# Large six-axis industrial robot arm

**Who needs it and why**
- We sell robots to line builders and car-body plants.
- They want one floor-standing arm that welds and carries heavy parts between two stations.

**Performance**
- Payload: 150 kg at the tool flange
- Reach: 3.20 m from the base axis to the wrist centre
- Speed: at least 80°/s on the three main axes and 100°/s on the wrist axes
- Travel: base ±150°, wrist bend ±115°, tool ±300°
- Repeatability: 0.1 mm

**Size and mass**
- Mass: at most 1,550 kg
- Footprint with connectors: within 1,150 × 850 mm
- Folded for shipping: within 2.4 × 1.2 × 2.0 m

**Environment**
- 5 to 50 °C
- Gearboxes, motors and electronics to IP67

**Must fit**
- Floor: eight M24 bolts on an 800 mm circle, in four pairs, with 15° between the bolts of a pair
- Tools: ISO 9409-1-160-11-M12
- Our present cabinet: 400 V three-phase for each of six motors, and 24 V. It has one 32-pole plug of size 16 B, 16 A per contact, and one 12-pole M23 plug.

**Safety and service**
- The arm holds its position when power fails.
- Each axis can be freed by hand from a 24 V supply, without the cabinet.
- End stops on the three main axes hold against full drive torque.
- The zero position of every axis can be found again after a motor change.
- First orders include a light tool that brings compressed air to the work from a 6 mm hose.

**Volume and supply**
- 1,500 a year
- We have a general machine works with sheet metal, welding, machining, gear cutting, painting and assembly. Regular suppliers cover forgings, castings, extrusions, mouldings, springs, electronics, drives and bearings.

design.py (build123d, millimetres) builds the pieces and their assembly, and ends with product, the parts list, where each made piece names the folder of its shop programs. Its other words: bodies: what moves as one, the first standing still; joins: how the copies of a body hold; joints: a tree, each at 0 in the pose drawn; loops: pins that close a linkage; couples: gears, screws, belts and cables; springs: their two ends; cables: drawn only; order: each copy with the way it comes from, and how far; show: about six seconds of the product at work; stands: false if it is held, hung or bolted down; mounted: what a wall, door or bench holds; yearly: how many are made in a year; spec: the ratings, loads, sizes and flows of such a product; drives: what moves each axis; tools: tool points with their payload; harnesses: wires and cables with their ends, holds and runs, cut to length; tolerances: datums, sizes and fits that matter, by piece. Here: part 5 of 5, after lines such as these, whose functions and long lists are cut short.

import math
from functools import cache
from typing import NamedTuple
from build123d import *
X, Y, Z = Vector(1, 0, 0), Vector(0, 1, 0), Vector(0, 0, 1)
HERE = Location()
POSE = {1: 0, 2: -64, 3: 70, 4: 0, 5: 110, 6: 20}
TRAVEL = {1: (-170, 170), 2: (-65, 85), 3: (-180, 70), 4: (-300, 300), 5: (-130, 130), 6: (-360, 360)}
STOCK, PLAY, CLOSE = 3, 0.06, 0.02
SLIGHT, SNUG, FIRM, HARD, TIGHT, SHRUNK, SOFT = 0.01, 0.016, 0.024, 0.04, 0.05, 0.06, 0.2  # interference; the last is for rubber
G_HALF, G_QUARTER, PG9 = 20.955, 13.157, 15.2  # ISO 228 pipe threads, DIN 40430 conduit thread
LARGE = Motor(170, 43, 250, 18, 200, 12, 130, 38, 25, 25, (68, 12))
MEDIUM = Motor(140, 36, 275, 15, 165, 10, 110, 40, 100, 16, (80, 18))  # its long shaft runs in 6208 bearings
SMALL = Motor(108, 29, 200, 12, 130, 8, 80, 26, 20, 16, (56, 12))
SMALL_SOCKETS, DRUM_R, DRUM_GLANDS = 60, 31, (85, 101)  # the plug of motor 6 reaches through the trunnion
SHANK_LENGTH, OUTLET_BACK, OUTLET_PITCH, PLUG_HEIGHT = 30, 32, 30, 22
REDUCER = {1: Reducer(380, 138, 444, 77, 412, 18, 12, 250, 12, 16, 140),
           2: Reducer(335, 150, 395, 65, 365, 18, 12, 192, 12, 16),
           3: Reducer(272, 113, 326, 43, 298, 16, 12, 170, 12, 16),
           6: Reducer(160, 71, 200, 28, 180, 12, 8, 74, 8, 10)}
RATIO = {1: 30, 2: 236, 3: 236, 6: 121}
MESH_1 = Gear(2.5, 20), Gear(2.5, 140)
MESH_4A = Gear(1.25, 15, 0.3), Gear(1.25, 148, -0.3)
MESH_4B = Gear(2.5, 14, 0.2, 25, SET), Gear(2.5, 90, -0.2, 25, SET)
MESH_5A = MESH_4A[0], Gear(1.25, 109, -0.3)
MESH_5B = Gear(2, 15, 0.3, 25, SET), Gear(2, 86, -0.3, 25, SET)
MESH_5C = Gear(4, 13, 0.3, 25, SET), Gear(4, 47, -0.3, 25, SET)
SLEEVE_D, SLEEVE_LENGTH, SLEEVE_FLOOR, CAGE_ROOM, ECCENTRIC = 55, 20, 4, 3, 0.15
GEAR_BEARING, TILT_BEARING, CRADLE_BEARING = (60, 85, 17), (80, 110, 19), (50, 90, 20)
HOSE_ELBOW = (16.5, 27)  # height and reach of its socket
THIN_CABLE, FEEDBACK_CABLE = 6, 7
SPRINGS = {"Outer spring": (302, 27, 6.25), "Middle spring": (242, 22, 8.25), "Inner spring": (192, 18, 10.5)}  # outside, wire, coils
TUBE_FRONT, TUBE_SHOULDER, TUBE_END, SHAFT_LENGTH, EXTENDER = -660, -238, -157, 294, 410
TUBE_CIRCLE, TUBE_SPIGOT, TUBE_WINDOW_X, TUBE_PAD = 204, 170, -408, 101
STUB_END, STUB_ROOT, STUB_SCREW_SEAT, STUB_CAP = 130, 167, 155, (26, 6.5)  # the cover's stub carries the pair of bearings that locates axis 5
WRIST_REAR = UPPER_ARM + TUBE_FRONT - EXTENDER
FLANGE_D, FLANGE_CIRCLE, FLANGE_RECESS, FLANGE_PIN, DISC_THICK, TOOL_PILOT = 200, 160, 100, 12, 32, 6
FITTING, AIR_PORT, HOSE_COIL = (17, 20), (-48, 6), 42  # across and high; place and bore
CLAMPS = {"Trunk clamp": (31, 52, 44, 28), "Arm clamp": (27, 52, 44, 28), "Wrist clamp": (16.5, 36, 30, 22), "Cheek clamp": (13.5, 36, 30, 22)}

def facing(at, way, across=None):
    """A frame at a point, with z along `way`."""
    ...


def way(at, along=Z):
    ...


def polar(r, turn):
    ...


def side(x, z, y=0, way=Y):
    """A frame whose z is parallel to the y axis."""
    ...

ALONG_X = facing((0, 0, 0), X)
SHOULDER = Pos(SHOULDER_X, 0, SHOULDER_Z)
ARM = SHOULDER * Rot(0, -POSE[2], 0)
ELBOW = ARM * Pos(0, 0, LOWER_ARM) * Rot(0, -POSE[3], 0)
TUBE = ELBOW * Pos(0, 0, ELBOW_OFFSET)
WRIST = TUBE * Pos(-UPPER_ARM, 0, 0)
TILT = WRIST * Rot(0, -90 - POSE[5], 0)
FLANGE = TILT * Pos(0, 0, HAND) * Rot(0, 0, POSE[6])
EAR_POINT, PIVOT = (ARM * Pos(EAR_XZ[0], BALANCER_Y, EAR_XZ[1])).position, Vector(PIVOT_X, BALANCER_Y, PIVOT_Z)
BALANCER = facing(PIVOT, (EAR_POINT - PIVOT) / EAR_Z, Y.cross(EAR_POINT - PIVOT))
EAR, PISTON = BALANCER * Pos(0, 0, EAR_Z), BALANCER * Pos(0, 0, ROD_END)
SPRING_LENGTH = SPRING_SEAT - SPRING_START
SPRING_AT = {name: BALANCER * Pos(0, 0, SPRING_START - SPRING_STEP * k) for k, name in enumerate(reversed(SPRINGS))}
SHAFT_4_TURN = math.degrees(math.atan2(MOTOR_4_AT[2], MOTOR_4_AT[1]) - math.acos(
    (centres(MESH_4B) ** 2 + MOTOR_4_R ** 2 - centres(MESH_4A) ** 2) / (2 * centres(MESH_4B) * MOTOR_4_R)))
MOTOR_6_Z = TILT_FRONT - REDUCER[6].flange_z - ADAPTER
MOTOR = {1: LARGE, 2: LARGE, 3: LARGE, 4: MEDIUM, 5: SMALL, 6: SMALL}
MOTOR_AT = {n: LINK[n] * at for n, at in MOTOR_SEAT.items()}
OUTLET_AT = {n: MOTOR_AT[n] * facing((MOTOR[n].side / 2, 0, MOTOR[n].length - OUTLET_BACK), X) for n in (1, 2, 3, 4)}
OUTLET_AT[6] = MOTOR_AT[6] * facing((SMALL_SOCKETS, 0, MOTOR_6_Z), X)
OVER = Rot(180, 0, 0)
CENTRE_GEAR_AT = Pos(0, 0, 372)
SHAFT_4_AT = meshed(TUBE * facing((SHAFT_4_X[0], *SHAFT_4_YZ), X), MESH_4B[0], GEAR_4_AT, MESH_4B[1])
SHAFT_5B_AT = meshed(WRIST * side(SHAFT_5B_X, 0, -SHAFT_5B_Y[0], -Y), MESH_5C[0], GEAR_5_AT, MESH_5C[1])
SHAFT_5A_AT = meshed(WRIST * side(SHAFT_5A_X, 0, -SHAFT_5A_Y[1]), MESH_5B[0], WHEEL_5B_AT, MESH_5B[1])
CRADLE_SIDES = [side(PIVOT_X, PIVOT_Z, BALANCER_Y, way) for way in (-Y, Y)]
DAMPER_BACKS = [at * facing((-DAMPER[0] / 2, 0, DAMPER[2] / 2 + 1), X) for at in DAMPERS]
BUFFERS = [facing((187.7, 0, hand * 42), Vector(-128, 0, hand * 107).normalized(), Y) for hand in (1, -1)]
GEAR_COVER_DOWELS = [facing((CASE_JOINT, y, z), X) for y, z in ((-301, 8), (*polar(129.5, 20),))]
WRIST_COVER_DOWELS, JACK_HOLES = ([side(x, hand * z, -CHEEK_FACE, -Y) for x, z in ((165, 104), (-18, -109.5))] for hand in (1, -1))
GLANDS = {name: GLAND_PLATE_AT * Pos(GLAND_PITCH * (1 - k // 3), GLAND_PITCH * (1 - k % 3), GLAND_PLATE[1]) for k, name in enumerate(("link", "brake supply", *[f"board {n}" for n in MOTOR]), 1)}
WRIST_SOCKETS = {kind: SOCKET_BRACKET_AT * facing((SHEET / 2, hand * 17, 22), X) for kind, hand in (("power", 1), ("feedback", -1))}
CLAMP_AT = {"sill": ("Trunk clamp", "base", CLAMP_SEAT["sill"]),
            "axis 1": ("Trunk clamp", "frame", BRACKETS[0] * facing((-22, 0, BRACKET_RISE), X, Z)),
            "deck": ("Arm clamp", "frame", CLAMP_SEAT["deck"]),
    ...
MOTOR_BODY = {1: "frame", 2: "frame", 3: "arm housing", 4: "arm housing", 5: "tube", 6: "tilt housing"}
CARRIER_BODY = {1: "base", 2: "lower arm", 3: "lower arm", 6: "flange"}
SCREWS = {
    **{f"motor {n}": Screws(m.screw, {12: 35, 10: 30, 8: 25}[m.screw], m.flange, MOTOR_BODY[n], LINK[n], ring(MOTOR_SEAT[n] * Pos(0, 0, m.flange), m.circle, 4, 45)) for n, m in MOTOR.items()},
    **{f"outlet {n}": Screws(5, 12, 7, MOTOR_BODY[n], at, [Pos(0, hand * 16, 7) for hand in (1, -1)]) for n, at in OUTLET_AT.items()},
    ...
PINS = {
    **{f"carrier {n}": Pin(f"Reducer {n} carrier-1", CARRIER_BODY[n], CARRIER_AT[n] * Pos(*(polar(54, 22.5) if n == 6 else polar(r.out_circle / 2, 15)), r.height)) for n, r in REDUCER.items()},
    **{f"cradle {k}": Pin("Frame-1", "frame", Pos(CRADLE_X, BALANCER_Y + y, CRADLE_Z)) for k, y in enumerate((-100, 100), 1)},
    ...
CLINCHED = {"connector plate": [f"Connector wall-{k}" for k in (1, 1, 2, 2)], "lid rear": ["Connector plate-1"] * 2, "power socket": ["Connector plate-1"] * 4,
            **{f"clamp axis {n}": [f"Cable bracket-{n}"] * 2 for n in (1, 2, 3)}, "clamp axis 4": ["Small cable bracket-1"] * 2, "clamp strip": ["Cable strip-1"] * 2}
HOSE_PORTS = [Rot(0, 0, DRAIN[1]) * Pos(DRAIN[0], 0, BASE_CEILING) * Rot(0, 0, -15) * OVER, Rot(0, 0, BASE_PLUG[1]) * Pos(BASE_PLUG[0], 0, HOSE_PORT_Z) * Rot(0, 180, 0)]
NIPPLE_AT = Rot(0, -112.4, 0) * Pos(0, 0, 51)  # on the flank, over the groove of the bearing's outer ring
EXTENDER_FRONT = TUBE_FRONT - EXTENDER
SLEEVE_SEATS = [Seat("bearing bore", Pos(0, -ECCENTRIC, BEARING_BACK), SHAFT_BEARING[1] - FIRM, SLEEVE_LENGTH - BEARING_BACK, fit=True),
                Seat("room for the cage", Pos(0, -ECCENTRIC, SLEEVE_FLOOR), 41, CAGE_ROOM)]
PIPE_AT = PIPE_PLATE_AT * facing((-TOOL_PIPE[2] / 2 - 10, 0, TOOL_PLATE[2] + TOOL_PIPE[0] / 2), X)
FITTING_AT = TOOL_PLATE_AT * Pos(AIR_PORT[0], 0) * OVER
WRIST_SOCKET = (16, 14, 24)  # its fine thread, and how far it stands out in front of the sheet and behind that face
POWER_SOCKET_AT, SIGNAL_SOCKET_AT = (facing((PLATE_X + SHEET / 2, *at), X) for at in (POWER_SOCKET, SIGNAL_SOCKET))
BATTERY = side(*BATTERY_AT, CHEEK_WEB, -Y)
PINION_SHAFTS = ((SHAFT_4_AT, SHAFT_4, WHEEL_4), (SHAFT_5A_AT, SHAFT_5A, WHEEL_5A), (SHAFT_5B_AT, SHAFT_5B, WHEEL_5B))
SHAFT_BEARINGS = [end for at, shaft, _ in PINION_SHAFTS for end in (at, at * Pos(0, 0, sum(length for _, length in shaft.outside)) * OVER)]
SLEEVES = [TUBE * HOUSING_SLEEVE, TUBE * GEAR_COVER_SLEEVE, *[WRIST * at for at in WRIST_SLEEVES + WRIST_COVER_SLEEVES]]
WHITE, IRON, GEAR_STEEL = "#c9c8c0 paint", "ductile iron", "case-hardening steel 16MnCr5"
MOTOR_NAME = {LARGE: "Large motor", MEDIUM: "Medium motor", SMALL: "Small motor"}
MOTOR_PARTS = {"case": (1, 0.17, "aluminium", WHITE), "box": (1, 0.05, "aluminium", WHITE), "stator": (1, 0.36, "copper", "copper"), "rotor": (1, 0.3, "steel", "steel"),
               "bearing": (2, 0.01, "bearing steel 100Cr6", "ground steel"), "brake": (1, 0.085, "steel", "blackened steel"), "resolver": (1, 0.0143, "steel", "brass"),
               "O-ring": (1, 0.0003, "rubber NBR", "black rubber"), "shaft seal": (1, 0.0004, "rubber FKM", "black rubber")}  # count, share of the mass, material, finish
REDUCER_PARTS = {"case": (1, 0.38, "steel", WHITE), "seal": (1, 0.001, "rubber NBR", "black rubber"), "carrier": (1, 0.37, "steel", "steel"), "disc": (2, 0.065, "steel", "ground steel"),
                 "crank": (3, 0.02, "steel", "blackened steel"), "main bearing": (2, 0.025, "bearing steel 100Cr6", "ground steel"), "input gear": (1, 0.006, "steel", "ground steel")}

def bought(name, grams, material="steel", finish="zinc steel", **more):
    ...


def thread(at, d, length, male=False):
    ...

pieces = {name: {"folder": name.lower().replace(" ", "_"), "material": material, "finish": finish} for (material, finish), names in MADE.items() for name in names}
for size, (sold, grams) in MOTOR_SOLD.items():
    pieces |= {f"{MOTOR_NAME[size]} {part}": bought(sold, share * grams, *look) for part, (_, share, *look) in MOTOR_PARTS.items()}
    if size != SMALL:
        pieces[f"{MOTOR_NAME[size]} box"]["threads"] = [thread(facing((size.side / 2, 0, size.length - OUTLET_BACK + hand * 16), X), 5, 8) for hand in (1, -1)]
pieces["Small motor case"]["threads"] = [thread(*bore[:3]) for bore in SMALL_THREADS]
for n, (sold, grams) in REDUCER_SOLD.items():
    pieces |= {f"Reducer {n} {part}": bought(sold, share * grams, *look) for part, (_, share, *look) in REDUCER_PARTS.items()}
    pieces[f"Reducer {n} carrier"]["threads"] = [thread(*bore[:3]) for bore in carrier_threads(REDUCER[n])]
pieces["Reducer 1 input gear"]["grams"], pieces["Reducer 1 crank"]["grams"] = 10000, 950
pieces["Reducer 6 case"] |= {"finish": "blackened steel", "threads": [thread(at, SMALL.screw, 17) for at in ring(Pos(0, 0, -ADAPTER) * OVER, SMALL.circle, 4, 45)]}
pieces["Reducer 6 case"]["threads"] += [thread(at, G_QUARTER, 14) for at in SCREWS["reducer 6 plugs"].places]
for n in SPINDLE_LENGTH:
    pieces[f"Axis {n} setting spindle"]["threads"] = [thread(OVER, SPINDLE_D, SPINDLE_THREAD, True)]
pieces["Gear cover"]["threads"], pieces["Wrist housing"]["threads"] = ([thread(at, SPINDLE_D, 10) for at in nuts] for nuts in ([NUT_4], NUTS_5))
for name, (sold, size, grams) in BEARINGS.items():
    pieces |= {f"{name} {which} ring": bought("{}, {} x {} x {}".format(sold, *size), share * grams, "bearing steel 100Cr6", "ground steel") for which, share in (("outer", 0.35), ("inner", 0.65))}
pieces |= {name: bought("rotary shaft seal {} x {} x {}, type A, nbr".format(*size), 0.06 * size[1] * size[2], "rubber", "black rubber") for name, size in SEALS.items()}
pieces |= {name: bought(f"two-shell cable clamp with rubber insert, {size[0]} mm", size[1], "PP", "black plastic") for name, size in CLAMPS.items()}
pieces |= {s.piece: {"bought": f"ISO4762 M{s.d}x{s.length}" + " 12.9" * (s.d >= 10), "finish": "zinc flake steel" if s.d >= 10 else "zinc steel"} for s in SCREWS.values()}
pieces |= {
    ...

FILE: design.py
    "Rod bush": bought("wrapped composite bush 60 x 65 x 40", 150, "bronze", "bronze"),
    "Rod wiper": bought("metal-cased rod wiper seal 60 x 70 x 7, nbr", 22, "rubber", "black rubber"),

    "Stop pin screw, thread lock": bought("set screw with dog point ISO 4028 M10 x 20, hexagon socket 5", 8, finish="blackened steel", threads=[thread(Pos(0, 0, 20), 10, 15, True)]),
    "Toothed washer": bought("serrated lock washer DIN 6798 A 6.4", 0.4, "spring steel"),
    "Cradle cap": bought("sealing end cover 90 x 10, nbr on steel", 70, finish=WHITE),
    **{f"Button {part}": bought("momentary push button for boards, 3 A 30 V", grams, "PA6", "black plastic") for part, grams in (("body", 4), ("cap", 0.7))},
    "Air fitting": bought("push-in air fitting G1/4 for 6 mm hose", 20, "brass", "nickel", threads=[thread(HERE, G_QUARTER, 7, True)]),
    "Blanking plug": bought("blanking plug 18 mm", 2, "PA6", "black plastic"),
    "Battery": bought("lithium backup battery pack 7.2 V 7.7 Ah with protection, thermistor and leads", 130, "ABS", "black plastic"),
    "Power socket": bought("heavy-duty bulkhead connector 16 B with insert 32 EE, 32 poles and earth, 500 V 16 A", 320, "aluminium", "grey paint"),
    "Signal socket": bought("M23 bulkhead connector, 12 poles", 70, "brass", "nickel"),
    "Motor plug": bought("motor connector with two cable glands, power 7 to 13 mm and feedback 4.5 to 10 mm", 130, "aluminium", WHITE),
    "Wrist plug": bought("long angled motor connector with two cable glands for 4 to 8 mm, power and feedback", 150, "PA6-GF30", "black plastic"),
}


# ---------------------------------------------------------------- bodies, joints and drives

def copies(*names):
    """Copies by name: "Base" is Base-1, and ("Key", 2, 3) is Key-2 and Key-3."""
    return [f"{piece}-{k}" for piece, *numbers in ((name, 1) if isinstance(name, str) else name for name in names) for k in numbers]


def screw_copies(name):
    before = list(SCREWS.values())[:list(SCREWS).index(name)]
    first = sum(len(s.places) for s in before if s.piece == SCREWS[name].piece)
    return [f"{SCREWS[name].piece}-{first + k + 1}" for k in range(len(SCREWS[name].places))]


def nut_copies(name):
    d = SCREWS[name].d
    first = sum(len(CLINCHED[other]) for other in list(CLINCHED)[:list(CLINCHED).index(name)] if SCREWS[other].d == d)
    return [f"Clinch nut M{d}-{first + k + 1}" for k in range(len(CLINCHED[name]))]


def pin_copy(name):
    return f"Spring pin-{list(PINS).index(name) + 1}"


def clamp_copy(name):
    piece = CLAMP_AT[name][0]
    return f"{piece}-{[key for key, clamp in CLAMP_AT.items() if clamp[0] == piece].index(name) + 1}"


def motor(n, *parts):
    unit = [k for k in MOTOR if MOTOR[k] == MOTOR[n]].index(n)
    return [f"{MOTOR_NAME[MOTOR[n]]} {part}-{unit * MOTOR_PARTS[part][0] + k + 1}" for part in parts or MOTOR_PARTS for k in range(MOTOR_PARTS[part][0])]


def reducer(n, *parts):
    return [f"Reducer {n} {part}-{k + 1}" for part in parts or list(REDUCER_PARTS)[:-1] for k in range(REDUCER_PARTS[part][0])]


def rings(name, k=1):
    return [f"{name} outer ring-{k}", f"{name} inner ring-{k}"]


PLUG = {n: "Wrist plug-1" if n == 6 else f"Motor plug-{n}" for n in OUTLET_AT}
PINION = {1: "Axis 1 pinion-1", 4: "Wrist pinion-1", 5: "Wrist pinion-2", **{n: f"Reducer {n} input gear-1" for n in (2, 3, 6)}}
GLAND_COPY = dict(zip(GLANDS, copies(("Cable gland", 1, 2), ("Feedback cable gland", *MOTOR))))
WASHERS = copies(("Washer M12", *range(1, 13)))
# Discs, cranks and rollers move inside their reducers and bearings, and caps in their buttons; each is listed with what carries it
bodies = {
    "base": copies("Base"),
    "frame": copies("Frame", "Sealing tube", "Protection tube", "Stop pin", "Stop pin screw, thread lock", "Centre bearing inner ring", "Tube snap ring", "Board cover", "Socket blank", "Button guard", "Blanking plug", "Battery",
                    "Board gasket", "Button gasket", "Blank gasket", "Gland gasket", "Gland plate",
                    "Serial measurement board", "Brake release board", ("Button body", *MOTOR), ("Button cap", *MOTOR), ("Standoff", *range(1, 9)),
                    "Cradle", ("Cradle bearing outer ring", 1, 2), ("Cradle seal", 1, 2),
                    ("Cradle cap", 1, 2), "Cable bracket", ("Motor plug", 1, 2)) + list(GLAND_COPY.values()),
    "lower arm": copies("Lower arm", "Ear shaft", "Ear circlip", "Ear spacer", "Ear bearing inner ring", ("Cable bracket", 2, 3), *[(name, 1, 2, 3, 4) for name in ("Damper", "Damper plate")]),
    "arm housing": copies("Arm housing", "Gear cover", "Small cable bracket", "Cable strip", "Front bearing outer ring", "Rear bearing outer ring", "Tube seal", "Rear seal",
                          ("Shaft bearing outer ring", 1, 2), ("Eccentric sleeve", 1, 2), "Axis 4 setting spindle", "Sealing nut", "Shaft shim", "Cover dowel", "Diamond pin", ("Motor plug", 3, 4)),
    "tube": copies("Arm tube", "Tube cover", "Tube shaft", "Axis 4 gear", "Cable tube", "Front bearing inner ring", "Rear bearing inner ring", "Arm extender", "Wrist housing", "Wrist cover",
                   "Socket bracket", "Wrist power socket", "Wrist feedback socket", ("Socket nut", 1, 2),
                   "Cable cover", "Cheek gasket", ("Wrist buffer", 1, 2), "Wrist seal", "Wrist trunnion", "Tilt bearing inner ring", "Tube shim",
                   ("Gear bearing inner ring", 1, 2), "Gear bearing spacer", "Clamp disc", "Stub cap", ("Washer M12", 13), ("Axis 5 setting spindle", 1, 2), ("Sealing nut", 2, 3),
                   ("Shaft shim", 2, 3), ("Shaft bearing outer ring", 3, 4, 5, 6), ("Eccentric sleeve", 3, 4, 5, 6), ("Cover dowel", 2), ("Diamond pin", 2)) + WASHERS,
    "tilt housing": copies("Tilt housing", "Tilt cover", "Tilt seal", "Wrist plug", "Axis 5 gear", ("Gear bearing outer ring", 1, 2), "Tilt bearing outer ring"),
    "flange": copies("Turning disc", "Tool dowel", "Tool flange", "Tool post", "Tool plate", "Pipe gasket", "Pipe plate", "Tool pipe", "Pipe cap", "Air fitting"),
    "balancer": copies("Balancer housing", "Balancer end plate", "Balancer end cap", "Rod guide", ("Rod bush", 1, 2), "Rod wiper", ("Trunnion pin", 1, 2), ("Trunnion circlip", 1, 2), ("Cradle bearing inner ring", 1, 2), *SPRINGS),
    "piston rod": copies("Piston rod", "Piston", "Link ear", "Ear stud, thread lock", "Ear bearing outer ring", "Ear seal", "Small ear seal", "Grease nipple"),
    "centre gear": copies("Reducer 1 input gear", "Centre bearing outer ring", "Gear snap ring"),
    "axis 4 shaft": copies("Axis 4 pinion shaft", "Axis 4 wheel", "Key", ("Shaft bearing inner ring", 1, 2)),
    "axis 5 first shaft": copies("Axis 5 first shaft", "Axis 5 first wheel", ("Key", 2), ("Shaft bearing inner ring", 3, 4)),
    "axis 5 second shaft": copies("Axis 5 second shaft", "Axis 5 second wheel", ("Key", 3), ("Shaft bearing inner ring", 5, 6)),
}
for n in MOTOR:
    bodies[f"rotor {n}"] = motor(n, "rotor") + [PINION[n]]
    bodies[MOTOR_BODY[n]] += motor(n, *(part for part in MOTOR_PARTS if part != "rotor"))
for n in REDUCER:
    bodies[MOTOR_BODY[n]] += reducer(n, "case", "seal")
    bodies[CARRIER_BODY[n]] += reducer(n, "carrier", "disc", "crank", "main bearing")
for name, s in SCREWS.items():
    bodies[s.body] += screw_copies(name) + (nut_copies(name) if name in CLINCHED else [])
for name, pin in PINS.items():
    bodies[pin.body].append(pin_copy(name))
for name, (_, body, _) in CLAMP_AT.items():
    bodies[body].append(clamp_copy(name))

SHAFT_NAMES = ("Axis 4 pinion shaft-1", "Axis 5 first shaft-1", "Axis 5 second shaft-1")
WHEEL_NAMES = ("Axis 4 wheel-1", "Axis 5 first wheel-1", "Axis 5 second wheel-1")
CUP_SLEEVES = (1, 2, 5, 3, 4, 6)  # the sleeve that holds each shaft bearing
OUT_OF_MESH = Vector(0, *polar(1, SHAFT_4_TURN))  # from the gear of axis 4 toward its pinion
# A wheel is warmed to 150 C and slid onto its shaft, which comes out of dry ice
# A spare motor comes with its pinion
# Seals, bushes, pins and clinch nuts are drawn without the oversize that they are sold with
# Flange sealant closes each machined joint that holds oil, and thread lock each tapped hole that goes through; neither is listed as a join
PRESSED = [
    ("Base seal-1", "Base-1"), ("Sealing tube-1", "Frame-1"), ("Blanking plug-1", "Board cover-1"),
    *zip(rings("Centre bearing"), ("Reducer 1 input gear-1", "Sealing tube-1")), *zip(rings("Ear bearing"), ("Link ear-1", "Ear shaft-1")), ("Ear shaft-1", "Lower arm-1"),
    ("Ear spacer-1", "Lower arm-1"), *[(pin_copy(name), pin.seat) for name, pin in PINS.items()],
    *[pair for k in (1, 2) for pair in (*zip(rings("Cradle bearing", k), ("Cradle-1", f"Trunnion pin-{k}")), (f"Cradle seal-{k}", "Cradle-1"), (f"Cradle cap-{k}", "Cradle-1"),
                                        (f"Rod bush-{k}", "Rod guide-1"))], ("Rod wiper-1", "Rod guide-1"),
    *[(f"{pin}-{k}", seat) for pin in ("Cover dowel", "Diamond pin") for k, seat in enumerate(copies("Arm housing", "Wrist housing"), 1)],
    *zip(rings("Front bearing"), ("Arm housing-1", "Arm tube-1")), *zip(rings("Rear bearing"), ("Arm housing-1", "Axis 4 gear-1")),
    *[(f"Gear bearing outer ring-{k}", "Axis 5 gear-1") for k in (1, 2)], ("Stub cap-1", "Wrist cover-1"), *zip(rings("Tilt bearing"), ("Tilt housing-1", "Wrist trunnion-1")),
    ("Tilt seal-1", "Tilt housing-1"), ("Ear seal-1", "Link ear-1"), ("Small ear seal-1", "Link ear-1"),
    *[pair for name, sheets in CLINCHED.items() for pair in zip(nut_copies(name), sheets)],
    ("Tube seal-1", "Arm housing-1"), ("Rear seal-1", "Gear cover-1"), ("Wrist seal-1", "Wrist housing-1"), ("Cable tube-1", "Axis 4 gear-1"), ("Tool dowel-1", "Turning disc-1"),
    *[pair for k, seat in enumerate(copies(("Eccentric sleeve", *CUP_SLEEVES))) for pair in zip(rings("Shaft bearing", k + 1), (seat, SHAFT_NAMES[k // 2]))],
    *zip(WHEEL_NAMES, SHAFT_NAMES), *[(PINION[n], *motor(n, "rotor")) for n in MOTOR],
]
joins = [[*pair, "press"] for pair in PRESSED] + [[f"Trunnion circlip-{k}", f"Trunnion pin-{k}", "snap"] for k in (1, 2)] + [["Ear circlip-1", "Ear shaft-1", "snap"]]
joins += [["Tube snap ring-1", "Sealing tube-1", "snap"], ["Gear snap ring-1", "Reducer 1 input gear-1", "snap"]]
joins += [[f"Damper-{k}", f"Damper plate-{k}", "glue"] for k in (1, 2, 3, 4)]
joins += [[f"Button body-{n}", "Brake release board-1", "solder"] for n in MOTOR]
joins += [["Tool post-1", "Tool flange-1", "weld"], ["Tool plate-1", "Tool post-1", "weld"], ["Tool pipe-1", "Pipe plate-1", "weld"], ["Pipe cap-1", "Tool pipe-1", "weld"]]  # MIG fillet welds


def hinge(name, on, moves, at, along=Z):
    return {"name": name, "type": "hinge", "on": on, "moves": moves, "at": at.position, "axis": way(at, along)}


LINKS = ("base", "frame", "lower arm", "arm housing", "tube", "tilt housing", "flange")
AXES = {1: (HERE, Z), 2: (SHOULDER, -Y), 3: (ELBOW, -Y), 4: (TUBE, -X), 5: (WRIST, -Y), 6: (FLANGE, Z)}
joints = [hinge(f"axis {n}", LINKS[n - 1], LINKS[n], *AXES[n]) | {"range": [end - POSE[n] for end in TRAVEL[n]]} for n in AXES]
joints += [hinge(f"rotor {n}", MOTOR_BODY[n], f"rotor {n}", MOTOR_AT[n]) for n in MOTOR]
joints += [hinge("centre gear", "frame", "centre gear", CENTRE_GEAR_AT), hinge("axis 4 shaft", "arm housing", "axis 4 shaft", SHAFT_4_AT),
           hinge("axis 5 first shaft", "tube", "axis 5 first shaft", SHAFT_5A_AT), hinge("axis 5 second shaft", "tube", "axis 5 second shaft", SHAFT_5B_AT),
           hinge("balancer swing", "frame", "balancer", BALANCER, Y),
           {"name": "balancer stroke", "type": "slide", "on": "balancer", "moves": "piston rod", "at": PIVOT, "axis": way(BALANCER)}]
couples = [{"follows": "centre gear" if n == 1 else f"rotor {n}", "drive": f"axis {n}", "ratio": hand * RATIO[n], "between": [f"Reducer {n} input gear-1", f"Reducer {n} crank-1"], "unit": True}
           for n, hand in ((1, -1), (2, 1), (3, -1), (6, -1))]
JOINT_AXIS = {joint["name"]: joint["axis"] for joint in joints}
couples += [{"follows": follows, "drive": drive, "ratio": math.copysign(wheel.teeth / pinion.teeth, -JOINT_AXIS[follows].dot(JOINT_AXIS[drive])), "between": between}
            for follows, drive, (pinion, wheel), *between in (
                ("rotor 1", "centre gear", MESH_1, PINION[1], "Reducer 1 input gear-1"),
                ("axis 4 shaft", "axis 4", MESH_4B, SHAFT_NAMES[0], "Axis 4 gear-1"),
                ("rotor 4", "axis 4 shaft", MESH_4A, PINION[4], WHEEL_NAMES[0]),
                ("axis 5 second shaft", "axis 5", MESH_5C, SHAFT_NAMES[2], "Axis 5 gear-1"),
                ("axis 5 first shaft", "axis 5 second shaft", MESH_5B, SHAFT_NAMES[1], WHEEL_NAMES[2]),
                ("rotor 5", "axis 5 first shaft", MESH_5A, PINION[5], WHEEL_NAMES[1]))]
# Rated and peak N m: the motor's torque through its gearing, less friction, and no more than the reducer bears. Then degrees a second
# The peak of axis 1 is the limit set in the cabinet, before friction
RATINGS = {1: (3900, 9800, 100), 2: (4800, 14000, 90), 3: (4800, 12000, 90), 4: (1135, 2700, 170), 5: (1135, 2700, 120), 6: (570, 1400, 190)}
drives = [{"joint": f"axis {n}", "by": motor(n, "stator", "rotor"), "rated": rated, "peak": peak, "speed": speed, "brake": True} for n, (rated, peak, speed) in RATINGS.items()]


# ---------------------------------------------------------------- order of assembly

def put(what, at=None, along=Z, travel=80, *aside):
    """A step. With `aside`, the piece comes by those further moves before it goes in."""
    step = {"put": [what if "@" in what or what[-1].isdigit() else f"{what}-1"] if isinstance(what, str) else what}
    if aside:
        return step | {"path": [way(at, along) * travel, *aside]}
    return step if at is None else step | {"from": way(at, along), "travel": travel}


def fasten(name, *sides, washers=()):
    """The steps that drive a set of screws or lay their washers, those that point one way together. Each comes from the nearest of the sides."""
    s, steps = SCREWS[name], {}
    middle = sum((at.position for at in s.seen_from(HERE)), Vector()) / len(s.places)
    for copy, at in zip(washers or screw_copies(name), s.seen_from(HERE)):
        aside = sorted(sides, key=(middle - at.position).dot)[:1]
        steps.setdefault((*(round(v, 3) for v in way(at)), *aside), put([], at, Z, s.length + (8 if sides else 3), *aside))["put"].append(copy)
    return list(steps.values())


def drive_pin(name):
    return put(pin_copy(name), PINS[name].at, Z, 20)


def clinch(name):
    return put(nut_copies(name), SCREWS[name].seen_from(HERE)[0], -Z, 10)


def around(at, far):
    return [way(at, along) * far for along in (X, Y, -X, -Y)]


def group(name, *steps):
    return {"group": name, "steps": list(steps)}


def fit_motor(n, travel=130):
    """The pinion is pressed in while the connection box is off and the rotor's tail stands on the anvil, so bearings and brake take no force."""
    opened = motor(n, *(part for part in MOTOR_PARTS if part != "box"))
    return [group(f"motor {n}", put(opened), put(PINION[n], MOTOR_AT[n], -Z, 40), put(motor(n, "box"), MOTOR_AT[n], Z, 60)),
            put(f"@motor {n}", MOTOR_AT[n], Z, travel), *fasten(f"motor {n}")]


def plug_in(n):
    sides = [way(TUBE, X) * hand * 50 - 200 * Y for hand in (1, -1) if n == 4]
    return [put(PLUG[n], OUTLET_AT[n], Z, 110 if n == 6 else 15), *fasten(f"outlet {n}", *sides)]


def fit_clamp(name, *sides):
    return [put(clamp_copy(name), CLAMP_AT[name][2], Z, 50, *sides), *fasten(f"clamp {name}", *sides)]


def fit_bracket(n, copy, at, along, *aside):
    return [group(f"bracket {n}", put(copy), clinch(f"clamp axis {n}"), *fit_clamp(f"axis {n}")), put(f"@bracket {n}", at, along, 60, *aside), *fasten(f"bracket {n}")]


def fit_damper(k):
    return [group(f"damper {k}", put(f"Damper plate-{k}"), put(f"Damper-{k}", ARM * DAMPER_BACKS[k - 1])), put(f"@damper {k}", HERE, -Y, 50)]


def built_shaft(k):
    """Wheel and both bearing cones go onto the shaft at the bench press; the cones then only drop into their cups."""
    at = PINION_SHAFTS[k][0]
    cones = [put(f"Shaft bearing inner ring-{n + 1}", SHAFT_BEARINGS[n], -Z, 30) for n in (2 * k, 2 * k + 1)]
    return group(f"shaft {k + 1}", put(SHAFT_NAMES[k]), put(f"Key-{k + 1}", at, X, 20), put(WHEEL_NAMES[k], at), *cones)


def fit_sleeve(k, travel):
    """The bearing's cup is pressed into the sleeve at the bench; the sleeve then slips into its seat."""
    at, cup = SLEEVES[k - 1], f"Shaft bearing outer ring-{CUP_SLEEVES.index(k) + 1}"
    return [group(f"sleeve {k}", put(f"Eccentric sleeve-{k}"), put(cup, at, Z, 30)), put(f"@sleeve {k}", at, Z, travel)]


# Cups and cones of the large taper bearings are pressed in apart too; here each of these is put whole
# A cone is wider than the root of its pinion: the shaft of axis 4 passes its gear out of mesh, and those of axis 5 are laid in mesh and go in together
# The springs are closed in a press, the ear is screwed on, and a distance tool holds the rod until the ear shaft is in
# A setting spindle is screwed in from inside, before its sleeves. With the gearbox shut, a quarter turn at most sets the play, and its nut locks it
# The gland plate and its gasket are threaded onto the harness before its plugs go on, and come with it
# Clamps close round the harness in two halves, and are put as one piece
order = [
    put("Base"), put("Base seal", HERE), put(copies(("Eye bolt", 1, 2, 3, 4)), HERE, Z, 30), *fasten("base plug"), put("Calibration post", HERE), *fasten("post"),
    group("frame", put("Frame"), group("tubes", put("Sealing tube"), put("Protection tube", HERE, Z, 240)), put("@tubes", HERE, -Z, 140), put("Stop pin", HERE, -Z), put("Stop pin screw, thread lock", HERE, -X, 30),
          group("centre gear", put("Reducer 1 input gear"), put(rings("Centre bearing"), HERE), put("Gear snap ring", HERE)), put("@centre gear", HERE, -Z, 200),
          put("Tube snap ring", HERE, -Z, 200), put(reducer(1), HERE, -Z, 180), *fasten("case 1"), drive_pin("carrier 1")),
    put("@frame", HERE), *fasten("carrier 1"), put(copies(("Hose elbow", 1, 2)), HERE, -Z, 20), *fasten("datum screw"),
    put(reducer(2), HERE, Y), *fasten("case 2"), drive_pin("carrier 2"),
    group("lower arm", put("Lower arm"), *[step for k in (1, 2, 3, 4) for step in fit_damper(k)], *fasten("dampers")),
    put("@lower arm", HERE, Y), *fasten("carrier 2"), *fit_motor(2), *fasten("shoulder plugs"), *fasten("fill plug"), *fasten("ring plug"),
    drive_pin("cradle 1"), drive_pin("cradle 2"), put("Cradle", HERE), *fasten("cradle"),
    group("balancer", put("Balancer housing"),
          group("guide", put("Rod guide"), put("Rod bush-1", BALANCER, -Z), put("Rod bush-2", BALANCER), put("Rod wiper", BALANCER)), put("@guide", BALANCER, Z, 220), *fasten("guide"),
          put(copies(*SPRINGS), BALANCER, -Z, 500),
          group("rod", put("Piston rod"), put("Piston", BALANCER, -Z), *fasten("piston"), put("Ear stud, thread lock", BALANCER)), put("@rod", BALANCER, -Z, 700),
          group("ear", put("Link ear"), put("Small ear seal", HERE, Y), put(rings("Ear bearing"), HERE, Y), put("Ear seal", HERE, Y), put("Grease nipple", EAR * NIPPLE_AT, Z, 20)),
          put("@ear", BALANCER),
          put("Balancer end plate", BALANCER, -Z), *fasten("end plate"), put("Balancer end cap", BALANCER, -Z), *fasten("end cap")),
    put("@balancer", BALANCER, -Z, 780),
    *[put(f"Trunnion pin-{k}", at, Z, 90) for k, at in enumerate(CRADLE_SIDES, 1)], *fasten("trunnion pins"),
    *[put(what, at, Z, 90) for k, at in enumerate(CRADLE_SIDES, 1) for what in (f"Cradle seal-{k}", rings("Cradle bearing", k), f"Trunnion circlip-{k}", f"Cradle cap-{k}")],
    put("Ear spacer", HERE, -Y, 47, -300 * X - 60 * Z), put("Ear shaft", HERE, Y, 130), put("Ear circlip", HERE, -Y, 20, -300 * X - 60 * Z),
    group("upper arm", put("Arm housing"), *fit_sleeve(1, 80), put(rings("Front bearing"), TUBE, -X), put("Tube seal", TUBE, -X),
          group("tube", put("Arm tube"), drive_pin("tube shaft"), put("Tube shaft", TUBE, X), *fasten("tube shaft"), drive_pin("gear 4"), drive_pin("extender")), put("@tube", TUBE, -X, 420),
          put(rings("Rear bearing"), TUBE, X, 100), put("Tube shim", TUBE, X, 100), put("Axis 4 gear", TUBE, X, 130), *fasten("gear 4"), put("Cable tube", TUBE, X),
          built_shaft(0), put("@shaft 1", TUBE, X, 10.8, way(TUBE, OUT_OF_MESH) * 6, way(TUBE, X) * 150), put(copies("Cover dowel", "Diamond pin"), TUBE, X),
          group("gear cover", put("Gear cover"), put("Rear seal", TUBE, -X), *[put(what, TUBE, -X, 170) for what in ("Axis 4 setting spindle", "Shaft shim")], *fit_sleeve(2, 170)),
          put("@gear cover", TUBE, X, 170), *fasten("gear cover"), put("Sealing nut", TUBE, X),
          *fasten("housing plugs"), *fasten("cover plug"), *fasten("elbow plugs"), *fit_motor(3), *fit_motor(4), put(reducer(3), HERE, Y, 130), *fasten("case 3"), drive_pin("carrier 3")),
    put("@upper arm", HERE, -Y), *fasten("carrier 3"), put("Arm extender", TUBE, -X), *fasten("extender", *around(TUBE * ALONG_X, 120)),
    group("wrist", put("Wrist housing"), put("Wrist seal", HERE, -Y), put(copies(("Axis 5 setting spindle", 1, 2)), HERE, -Y), *fit_sleeve(3, 130), *fit_sleeve(4, 130),
          *[put(f"Wrist buffer-{k}", WRIST * at, Z, 30) for k, at in enumerate(BUFFERS, 1)],
          group("tilt housing", put("Tilt housing"), put(rings("Tilt bearing"), HERE, Y), put("Tilt seal", HERE, Y),
                group("axis 6 drive", put(reducer(6)), *fasten("reducer 6 plugs"), drive_pin("carrier 6"), *fit_motor(6, 50)), put("@axis 6 drive", TILT, Z, 270), *fasten("case 6"),
                group("turning disc", put("Turning disc"), put("Tool dowel", FLANGE)), put("@turning disc", TILT), *fasten("carrier 6"),
                put("Tilt cover", TILT, -Z), *fasten("tilt cover")),
          put("@tilt housing", WRIST, -X, 260), drive_pin("gear 5"),
          group("gear 5", put("Axis 5 gear"), put(rings("Gear bearing", 1), HERE, Y), put("Gear bearing spacer", HERE, -Y), put(rings("Gear bearing", 2), HERE, -Y), put("Clamp disc", HERE, Y)),
          put("@gear 5", HERE, -Y, 130), *fasten("gear 5"), put("Wrist trunnion", HERE, Y), *fasten("trunnion"),
          group("axis 5 shafts", built_shaft(1), put("@shaft 2"), built_shaft(2), put("@shaft 3", WRIST, -X, 120)), put("@axis 5 shafts", HERE, -Y, 160),
          put(copies(("Cover dowel", 2), ("Diamond pin", 2)), HERE, -Y),
          group("wrist cover", put("Wrist cover"), put(copies(("Shaft shim", 2, 3)), HERE, Y), *fit_sleeve(5, 80), *fit_sleeve(6, 80)), put("@wrist cover", HERE, -Y, 100),
          *fasten("wrist cover"), put("Washer M12-13", HERE, -Y), *fasten("stub"), put("Stub cap", HERE, -Y), *fasten("wrist plugs"),
          put("Sealing nut-3", HERE, Y, 20, way(WRIST) * 200), put("Sealing nut-2", HERE, Y, 260), *fit_motor(5, 320)),
    drive_pin("wrist"), put("@wrist", TUBE, -X), *fasten("wrist", *around(TUBE * ALONG_X, 120), washers=WASHERS), *fasten("wrist", *around(TUBE * ALONG_X, 120)),
    put(copies(("Standoff", 1, 2, 3, 4)), HERE, -Y, 170), put("Serial measurement board", HERE, -Y, 170), *fasten("measurement board"), put("Battery", HERE, -Y, 170), *fasten("battery"),
    *[group(f"wall {k}", put(f"Connector wall-{k}"), put(nut_copies("connector plate")[2 * k - 2:2 * k], HERE, -X, 10, 250 * Z)) for k in (1, 2)],
    group("connector plate", put("Connector plate"), clinch("lid rear"), clinch("power socket")),
    put("@wall 1", HERE, X), put("@wall 2", HERE, X), *fasten("walls"), put("@connector plate", HERE, X), *fasten("connector plate"),
    put(copies("Power socket", "Signal socket"), HERE, X), *fasten("power socket"), *fasten("signal socket"),
    group("strip", put("Cable strip"), clinch("clamp strip")), put("@strip", HERE, -Y), *fasten("strip"),
    group("wrist sockets", put("Socket bracket"), put(copies("Wrist power socket", "Wrist feedback socket"), WRIST, X, 40), put(copies(("Socket nut", 1, 2)), WRIST, -X, 40)),
    put("@wrist sockets", HERE, Y), *fasten("socket bracket"),
    *[step for n in (2, 3, 4, 6) for step in plug_in(n)], *fit_bracket(1, "Cable bracket-1", HERE, Z, Vector(-45, -75, 0), 500 * Z, -450 * Y),
    group("gland plate", put("Gland plate"), put(list(GLAND_COPY.values()), HERE, X, 20)), put("Gland gasket", HERE, X), put("@gland plate", HERE, X), *fasten("gland plate"),
    *fit_motor(1)[:2], put(screw_copies("motor 1"), HERE, Z, 330, -600 * Y), *plug_in(1),
    *[step for name in ("arm", "crown", "strip", "cheek") for step in fit_clamp(name)], put(clamp_copy("wrist"), HERE, Y, 50, way(WRIST, -X) * 40, 200 * Y), *fasten("clamp wrist"),
    *fit_clamp("sill", Vector(0, -400, 800)), put("Toothed washer", HERE, Z, 20, Vector(0, -400, 800)), *fasten("earth", Vector(0, -400, 800)), *fit_clamp("deck", 400 * Y),
    *fit_bracket(2, "Cable bracket-2", HERE, Y), *fit_bracket(3, "Cable bracket-3", HERE, Y), *fit_bracket(4, "Small cable bracket", TUBE, X),
    group("board cover", put("Board cover"), put(copies(("Standoff", 5, 6, 7, 8)), HERE, Y),
          group("brake unit", put("Brake release board"), *[put(copies(("Button body", n), ("Button cap", n)), HERE, -Y) for n in MOTOR]), put("@brake unit", HERE, Y), *fasten("brake board"),
          put(copies("Button gasket", "Blank gasket"), HERE, -Y), put(copies("Button guard", "Socket blank", "Blanking plug"), HERE, -Y), *fasten("guard"), *fasten("socket blank")),
    put("Board gasket", HERE, -Y, 45), put("@board cover", HERE, -Y, 45), *fasten("board cover"), put("Connector lid", HERE, X), *fasten("lid front"), *fasten("lid rear"),
    put("Tube cover", HERE, -Y), *fasten("tube cover"), put("Cheek gasket", HERE, Y), put("Cable cover", HERE, Y), *fasten("cable cover"),
    put("Floor plate", HERE, -Z), *fasten("floor plate"),
    group("tool", put("Tool flange"), put("Tool post", FLANGE), put("Tool plate", FLANGE),
          put("Pipe gasket", FLANGE), group("pipe", put("Pipe plate"), put("Tool pipe", FLANGE), put("Pipe cap", PIPE_AT)), put("@pipe", FLANGE), *fasten("pipe plate", *around(FLANGE, 120)),
          put("Air fitting", FITTING_AT, Z, 20, way(FLANGE, -X) * 120)),
    put("@tool", FLANGE, Z, 20), *fasten("tool", *around(FLANGE, 80)),
]


# ---------------------------------------------------------------- wiring

# Rails, all from the cabinet, which also holds the six drives and the stop circuit that cuts them and drops the brakes:
#   400 V, three phases and earth for each motor, 15.5 / 15.5 / 15.5 / 12.3 / 5.8 / 5.8 A at rated torque, on pins 1 to 24 of the power socket
#   24 V, 5 A for the brakes, on pins 31 and 32, to the brake release board; pin 30 releases all six
#   24 V, 0.4 A for the serial measurement board, with RS-422 and the PTC loop, through the signal socket
#   earth on the power socket's leading contact, with 4 mm2 to a bare boss in the base, under a dry screw of its own with a toothed washer
#   7.2 V from the battery, which keeps the turn counters
# One cable ends in each gland. A feedback cable carries resolver, PTC and brake, each pair twisted and screened; the screens are earthed at the board.
# The brake pairs cross the serial measurement board on tracks of their own, to a short link with the brake release board.
# The trunk hangs down axis 1 and lies in a loose turn on the floor plate, which opens and closes as the axis swings.
POWER_CABLE = {LARGE: ("4x4", 11.6, 15.5), MEDIUM: ("4x2.5", 10.1, 12.3), SMALL: ("4x0.75", 6.9, 5.8)}  # cores, diameter, amps
POWER_PLUG = {LARGE: "M23 6", MEDIUM: "M23 6", SMALL: "M12 power 4"}
BRAKE_AMPS = {LARGE: 1, MEDIUM: 0.8, SMALL: 0.5}
# These housings go on at the harness bench, once the cables are through the gland plate; on the robot they pass the window finished
BEHIND_GLAND = {"fitted_in_place": True, "keyed": "by its length and a numbered sleeve"}
SIGNAL_LINK = ["+24V", "TX+", "RX+", "PTC0", "GND", "GND", "TX-", "RX-", "PTC6"]
BRAKE_SUPPLY = ["RELEASE", "+24V_BRAKE", "0V_BRAKE"] * 2
BRAKE_LINK = [f"BRAKE{n}" for n in MOTOR] + ["0V_BRAKE"] * 6
BRAKE_PAIRS = [f"{net}{n}" for n in MOTOR for net in ("BRAKE", "RETURN")]
COLOURS = ("white", "brown", "green", "yellow", "grey", "pink", "blue", "red", "black", "violet", "orange", "white")
PAIRS = (*COLOURS[:8:2], "screen", *COLOURS[1:8:2])  # by pin: the two cores of a pair face each other in the plug
FEEDBACK_CORES = ("black 0.34 mm2", *PAIRS[:5], "violet 0.34 mm2", *PAIRS[5:])


def feedback_nets(n):
    return [f"BRAKE{n}", "EXC+", f"SIN{n}+", f"COS{n}+", f"PTC{n - 1}", "GND", f"RETURN{n}", "EXC-", f"SIN{n}-", f"COS{n}-", f"PTC{n}"]


def points(link, *places):
    return [(link * Pos(*place)).position for place in places]


def end(at, on, by, **more):
    return {"on": on, "by": by, "at": at.position, "out": way(at), **more}


def motor_end(n, hand, by):
    if n == 6:
        return end(OUTLET_AT[n] * side(-DRUM_R, DRUM_GLANDS[hand < 0], 8), *motor(n, "case"), by, drawn=PLUG[n])
    if n in OUTLET_AT:
        return end(OUTLET_AT[n] * Pos(hand * OUTLET_PITCH / 2, 0, PLUG_HEIGHT), *motor(n, "box"), by, drawn=PLUG[n], keyed="by a numbered sleeve", after=PLUG[1 if n == 1 else 6])
    return end(MOTOR_AT[n] * facing((SMALL_SOCKETS, hand * 10, MOTOR_6_Z), X), *motor(n, "case"), by)


def cable(size, d, first, last, cores):
    return {"kind": f"{size} torsion robot cable", "d": d, "from": first, "to": last, "cores": [[net, str(a), str(b), colour, amps] for net, a, b, colour, amps in cores]}


def motor_cables(n, power, first_pin, feedback):
    size, d, amps = POWER_CABLE[MOTOR[n]]
    phases = zip((f"U{n}", f"V{n}", f"W{n}", "PE"), range(first_pin, first_pin + 4), (1, 2, 3, 4), ("brown", "black", "grey", "green-yellow"), (amps, amps, amps, 0))
    pairs = [(net, pin, pin, colour, BRAKE_AMPS[MOTOR[n]] if net in BRAKE_PAIRS else 0.02) for pin, (net, colour) in enumerate(zip(feedback_nets(n), FEEDBACK_CORES), 1)]
    return [cable(f"{size} screened", d, power, f"power {n}", phases), cable("5x2x0.14 screened", FEEDBACK_CABLE, feedback, f"feedback {n}", pairs)]


def plugs(n):
    return {"power": POWER_PLUG[MOTOR[n]], "feedback": "M12 12"}


def motor_ends(*motors):
    return {f"{kind} {n}": motor_end(n, hand, by) for n in motors for (kind, by), hand in zip(plugs(n).items(), (1, -1))}


def to_motor(start, n, lengths, *via):
    return [[start, length, *via, f"{kind} {n}"] for kind, length in zip(("power", "feedback"), lengths)]


def clamp_hold(name):
    piece, _, at = CLAMP_AT[name]
    return {"by": clamp_copy(name), "at": (at * Pos(0, 0, CLAMPS[piece][2] / 2)).position, "along": way(at, X)}


def tied(*via):
    return {"via": list(via), "cover": "ties"}


def wound(high):
    """The loose turn in which a cable of motor 6 lies round axis 5."""
    return points(WRIST, *[(x, SMALL_SOCKETS + high, z) for x, z in (polar(*at) for at in ((105, -18), (82, -60), (82, -110), (80, -160), (74, -210), (60, -255), (44, -295)))])


def coiled(body, turns, *line):
    """Points on a stretched coil round a line."""
    middle = Edge.make_spline([Vector(point) for point in line])
    shares = [k / (4 * turns) for k in range(4 * turns + 1)]
    coil = [(facing(middle @ share, middle % share, Y.cross(middle % share)) * Pos(*polar(HOSE_COIL / 2, 360 * turns * share))).position for share in shares]
    return [[body, point, (after - before).normalized()] for before, point, after in zip(coil, coil[1:], coil[2:])]


harnesses = [{
    "name": "Manipulator", "after": PLUG[6],
    "ends": {"power": end(POWER_SOCKET_AT * OVER * Pos(0, 0, 8), "Connector plate-1", "heavy-duty 32", drawn="Power socket-1", amps=16),
             "signal": end(SIGNAL_SOCKET_AT * OVER * Pos(0, 0, 8), "Connector plate-1", "M23 12", drawn="Signal socket-1"),
             **motor_ends(1, 2, 3, 4, 5),
             **{f"{kind} 6": end(WRIST * at * Pos(0, 0, WRIST_SOCKET[1]), f"Wrist {kind} socket-1", plugs(6)[kind]) for kind, at in WRIST_SOCKETS.items()},
             **{f"board {n}": {"board": "Serial measurement board-1", "ref": f"J{n}", **BEHIND_GLAND} for n in MOTOR},
             "earth": {"on": screw_copies("earth")[0], "by": "ring M6", "at": SCREWS["earth"].places[0].position, "out": X, "row": Z, "after": screw_copies("earth")[0]},
             "link": {"board": "Serial measurement board-1", "ref": "J7", **BEHIND_GLAND},
             "brake supply": {"board": "Brake release board-1", "ref": "J1", **BEHIND_GLAND}},
    "holds": {**{name: clamp_hold(name) for name in CLAMP_AT if name != "cheek"},
              "fork": {"at": (0, -70, 495), "along": -Y}, **{f"gland {name}": {"by": GLAND_COPY[name], "at": (at * Pos(0, 0, 8)).position, "along": -X} for name, at in GLANDS.items()}},
    "runs": [tied("power", 205, "sill"), ["signal", 240, "sill"], ["power", 205, "earth"],
             ["sill", 1420, (300, -20, 48), (200, -130, 32), (40, -210, 30), (-140, -170, 30), (-205, 0, 35), (-140, 125, 50), (-25, 95, 100), (0, 15, 185), (0, 0, 280), "axis 1"],
             ["axis 1", 126, "fork"],
             *to_motor("fork", 1, (385, 345), (-5, -135, 515), (-40, -195, 580), (-25, -222, 660)),
             *to_motor("fork", 2, (560, 545), (0, -150, 530), (-15, -200, 640), (-55, -270, 730), (-130, -345, 780)),
             *[["fork", outside, f"gland {name}", inside, name]
               for name, outside, inside in zip(GLANDS, (89, 89, 142, 120, 126, 150, 145, 145), (170, 175, 245, 250, 250, 235, 235, 235))],
             tied("fork", 290, (-25, 20, 485), (-90, 90, 455), "deck"), ["deck", 820, (-260, 290, 455), (-330, 430, 540), (-330, 465, 690), (-320, 410, 772), "axis 2"],
             tied("axis 2", 890, *points(ARM, (0, 255, 25), (-10, 225, 130), (-50, 240, 400), (-35, 270, 700)), "arm"),
             tied("arm", 580, *points(ARM, (-15, 262, 1000), (-5, 250, 1170), (0, 290, 1262)), "axis 3"),
             ["axis 3", 935, *points(TUBE, (-25, 475, -160), (-140, 490, 20), (-235, 320, 150), (-226, 100, 165)), "crown"],
             *to_motor("crown", 3, (590, 590), *points(TUBE, (-232, -110, 130), (-240, -175, 0), (-228, -230, -130), (-170, -255, -197))),
             *to_motor("crown", 4, (575, 575), *points(TUBE, (-215, -105, 125), (-205, -165, 0), (-198, -205, -120), (-145, -218, -172))),
             tied("crown", 930, *points(TUBE, (-228, -120, 135), (-236, -190, 0), (-228, -245, -115), (-170, -295, -185), (-7, -315, -216), (100, -310, -208)), "strip"),
             tied("strip", 565, *points(TUBE, (330, -280, -197), (400, -190, -165), (435, -80, -75), (420, -15, -12)), "axis 4"), ["axis 4", 1530, "wrist"],
             *to_motor("wrist", 5, (59, 64)), *to_motor("wrist", 6, (250, 256), *points(WRIST, (402, 20, 0), (400, 100, 0)))],
    "wires": [["PE", "power.PE", "earth.1", "4 mm2 green-yellow"]],

    "cables": [*[one for n in MOTOR for one in motor_cables(n, "power", 4 * n - 3, f"board {n}")],
               cable("4x2x0.14 screened", THIN_CABLE, "signal", "link", [(net, pin, pin, colour, 0.4 if pin in (1, 6) else 0.02) for pin, (net, colour) in enumerate(zip(SIGNAL_LINK, PAIRS), 1)]),
               cable("3x0.75", THIN_CABLE, "power", "brake supply", zip(BRAKE_SUPPLY, (30, 31, 32), (1, 2, 3), COLOURS, (4.8,) * 3))],
}, {
    "name": "Motor 6 lead", "after": PLUG[6],
    "ends": {**{kind: end(WRIST * at * OVER * Pos(0, 0, WRIST_SOCKET[2]), "Socket bracket-1", plugs(6)[kind], drawn=f"Wrist {kind} socket-1") for kind, at in WRIST_SOCKETS.items()}, **motor_ends(6)},
    "holds": {"cheek": clamp_hold("cheek"), "fork": {"at": clamp_hold("cheek")["at"] + way(WRIST, X) * 30, "along": way(WRIST, -X)}},
    "runs": [*[[kind, 72, "fork"] for kind in WRIST_SOCKETS], ["fork", 30, "cheek"],
             *[["cheek", 570, *wound(high), f"{kind} 6"] for kind, high in zip(WRIST_SOCKETS, DRUM_GLANDS)]],
    "cables": motor_cables(6, "power", 1, "feedback"),
}, {
    "name": "Brake link", "after": PLUG[6],
    "ends": {"release": {"board": "Brake release board-1", "ref": "J2"}, "pairs": {"board": "Serial measurement board-1", "ref": "J8"}},
    "runs": [{"via": ["release", 260, "pairs"], "cover": "braid"}],
    "wires": [[net, f"release.{n + 6 * k}", f"pairs.{2 * n - 1 + k}", f"AWG22 {colour}", BRAKE_AMPS[MOTOR[n]]]
              for n in MOTOR for k, (net, colour) in enumerate(((f"BRAKE{n}", "red"), (f"0V_BRAKE>RETURN{n}", "black")))],
}, {
    "name": "Drain hose", "after": "Hose elbow-2",
    "ends": {name: end(at * facing((HOSE_ELBOW[1], 0, HOSE_ELBOW[0]), X), f"Hose elbow-{k}", "fitting") for k, (name, at) in enumerate(zip(("sump", "plug"), HOSE_PORTS), 1)},
    "runs": [["sump", 190, "plug"]],
    "cables": [{"kind": "PU hose 10x8", "d": 10, "from": "sump", "to": "plug"}],
}, {
    "name": "Battery lead", "after": PLUG[6],
    "ends": {"pack": end(BATTERY * Pos(-10, 0, 52), "Battery-1", "lead", row=X), "board": {"board": "Serial measurement board-1", "ref": "J9"}},
    "runs": [{"via": ["pack", 100, "board"], "cover": "twisted"}],
    "wires": [["VBAT", "pack.1", "board.1", "AWG24 red", 0.02], ["GND", "pack.2", "board.2", "AWG24 black", 0.02]],
}]

# The owner's coiled air hose hangs loose for shipping and must be dressed before the robot runs; it is drawn, not made
cables = [{"d": 6, "finish": "blue plastic", "through": [
    ["flange", (FITTING_AT * Pos(0, 0, FITTING[1])).position, way(FITTING_AT)], *coiled("flange", 3, (-545, -20, 1035), (-520, -55, 1135), (-480, -120, 1205)),
    *coiled("tube", 6, (-470, -125, 1215), (-368, -150, 1265), (-153, -110, 1295), (135, -50, 1325)),
    *coiled("arm housing", 5, (140, -42, 1315), (160, -40, 1230), (240, -40, 1155), (350, -40, 1160), (468, -40, 1240), (550, -45, 1360)),
    ["arm housing", *points(TUBE, (-225, -45, -124)), way(TUBE, X)]]}]


# The dowels line up the bearing seats in the gear cases and their covers; the spigots centre extender and wrist on axis 4
tolerances = {name: {"features": [{"at": (at * Pos(0, 0, z)).position, "size": "H7", "position": 0.07} for at in dowels]}
              for *pair, dowels in (("Arm housing", "Gear cover", GEAR_COVER_DOWELS), ("Wrist housing", "Wrist cover", WRIST_COVER_DOWELS)) for name, z in zip(pair, (-6, 6))}
tolerances["Wrist housing"]["features"].append({"at": (WRIST_REAR - 3, 0, 0), "d": TUBE_SPIGOT, "size": "H8"})
tolerances["Wrist cover"]["features"].append({"at": (0, -STUB_END - 10, 0), "d": GEAR_BEARING[0] - SNUG, "size": "js7"})
tolerances["Arm extender"] = {"features": [{"at": (TUBE_FRONT - 3, 0, 0), "d": TUBE_SPIGOT, "size": "H8"}, {"at": (EXTENDER_FRONT - 3, 0, 0), "d": TUBE_SPIGOT - CLOSE, "size": "h8"}]}
tolerances["Eccentric sleeve"] = {"features": [{"at": (0, -ECCENTRIC, SLEEVE_LENGTH - 6), "d": SLEEVE_SEATS[0].d, "size": "H7"}]}
tolerances["Turning disc"] = {"features": [{"at": (0, 0, DISC_THICK - 3), "d": FLANGE_RECESS, "size": "H7"}]}


def pose(seconds, *angles):
    return {"move": {f"axis {n}": angle - POSE[n] for n, angle in enumerate(angles, 1)}, "seconds": seconds}


product = {
    "name": "Six-axis industrial robot arm, 150 kg, 3.20 m",
    "yearly": 1500,
    "pieces": pieces, "bodies": bodies, "joins": joins, "joints": joints, "couples": couples, "drives": drives, "order": order, "harnesses": harnesses, "cables": cables,
    "loops": [{"between": ["piston rod", "lower arm"], "at": EAR_POINT, "axis": Y}],
    "springs": [{"copy": f"{name}-1", "from": ["piston rod", at.position], "to": ["balancer", (at * Pos(0, 0, SPRING_LENGTH)).position]} for name, at in SPRING_AT.items()],
    "tools": [{"on": "Turning disc-1", "at": FLANGE.position, "payload_kg": 150}],
    "show": [pose(1.5, 0, 0, 0, 0, 30, 20), pose(1.5, -45, 40, 10, 0, 40, -90), pose(1.2, 0, 5, -20, 90, -45, 90), pose(1.5, 50, 35, -5, 170, -60, 200), pose(2, *POSE.values())],
    "tolerances": tolerances,
    "stands": False, "mounted": ["Base-1"],
    # 1,280 kg, and 6 kg for the tool
    # IP67 holds for gearboxes, motors and the box of the boards; the cable ways in base and arms are open
    "spec": {"grams": 1286000, "volts": 400, "ip": 67, "celsius": [5, 50], "mates": [["Turning disc-1", "PCD 160"], ["Base-1", "PCD 800"]]},
}
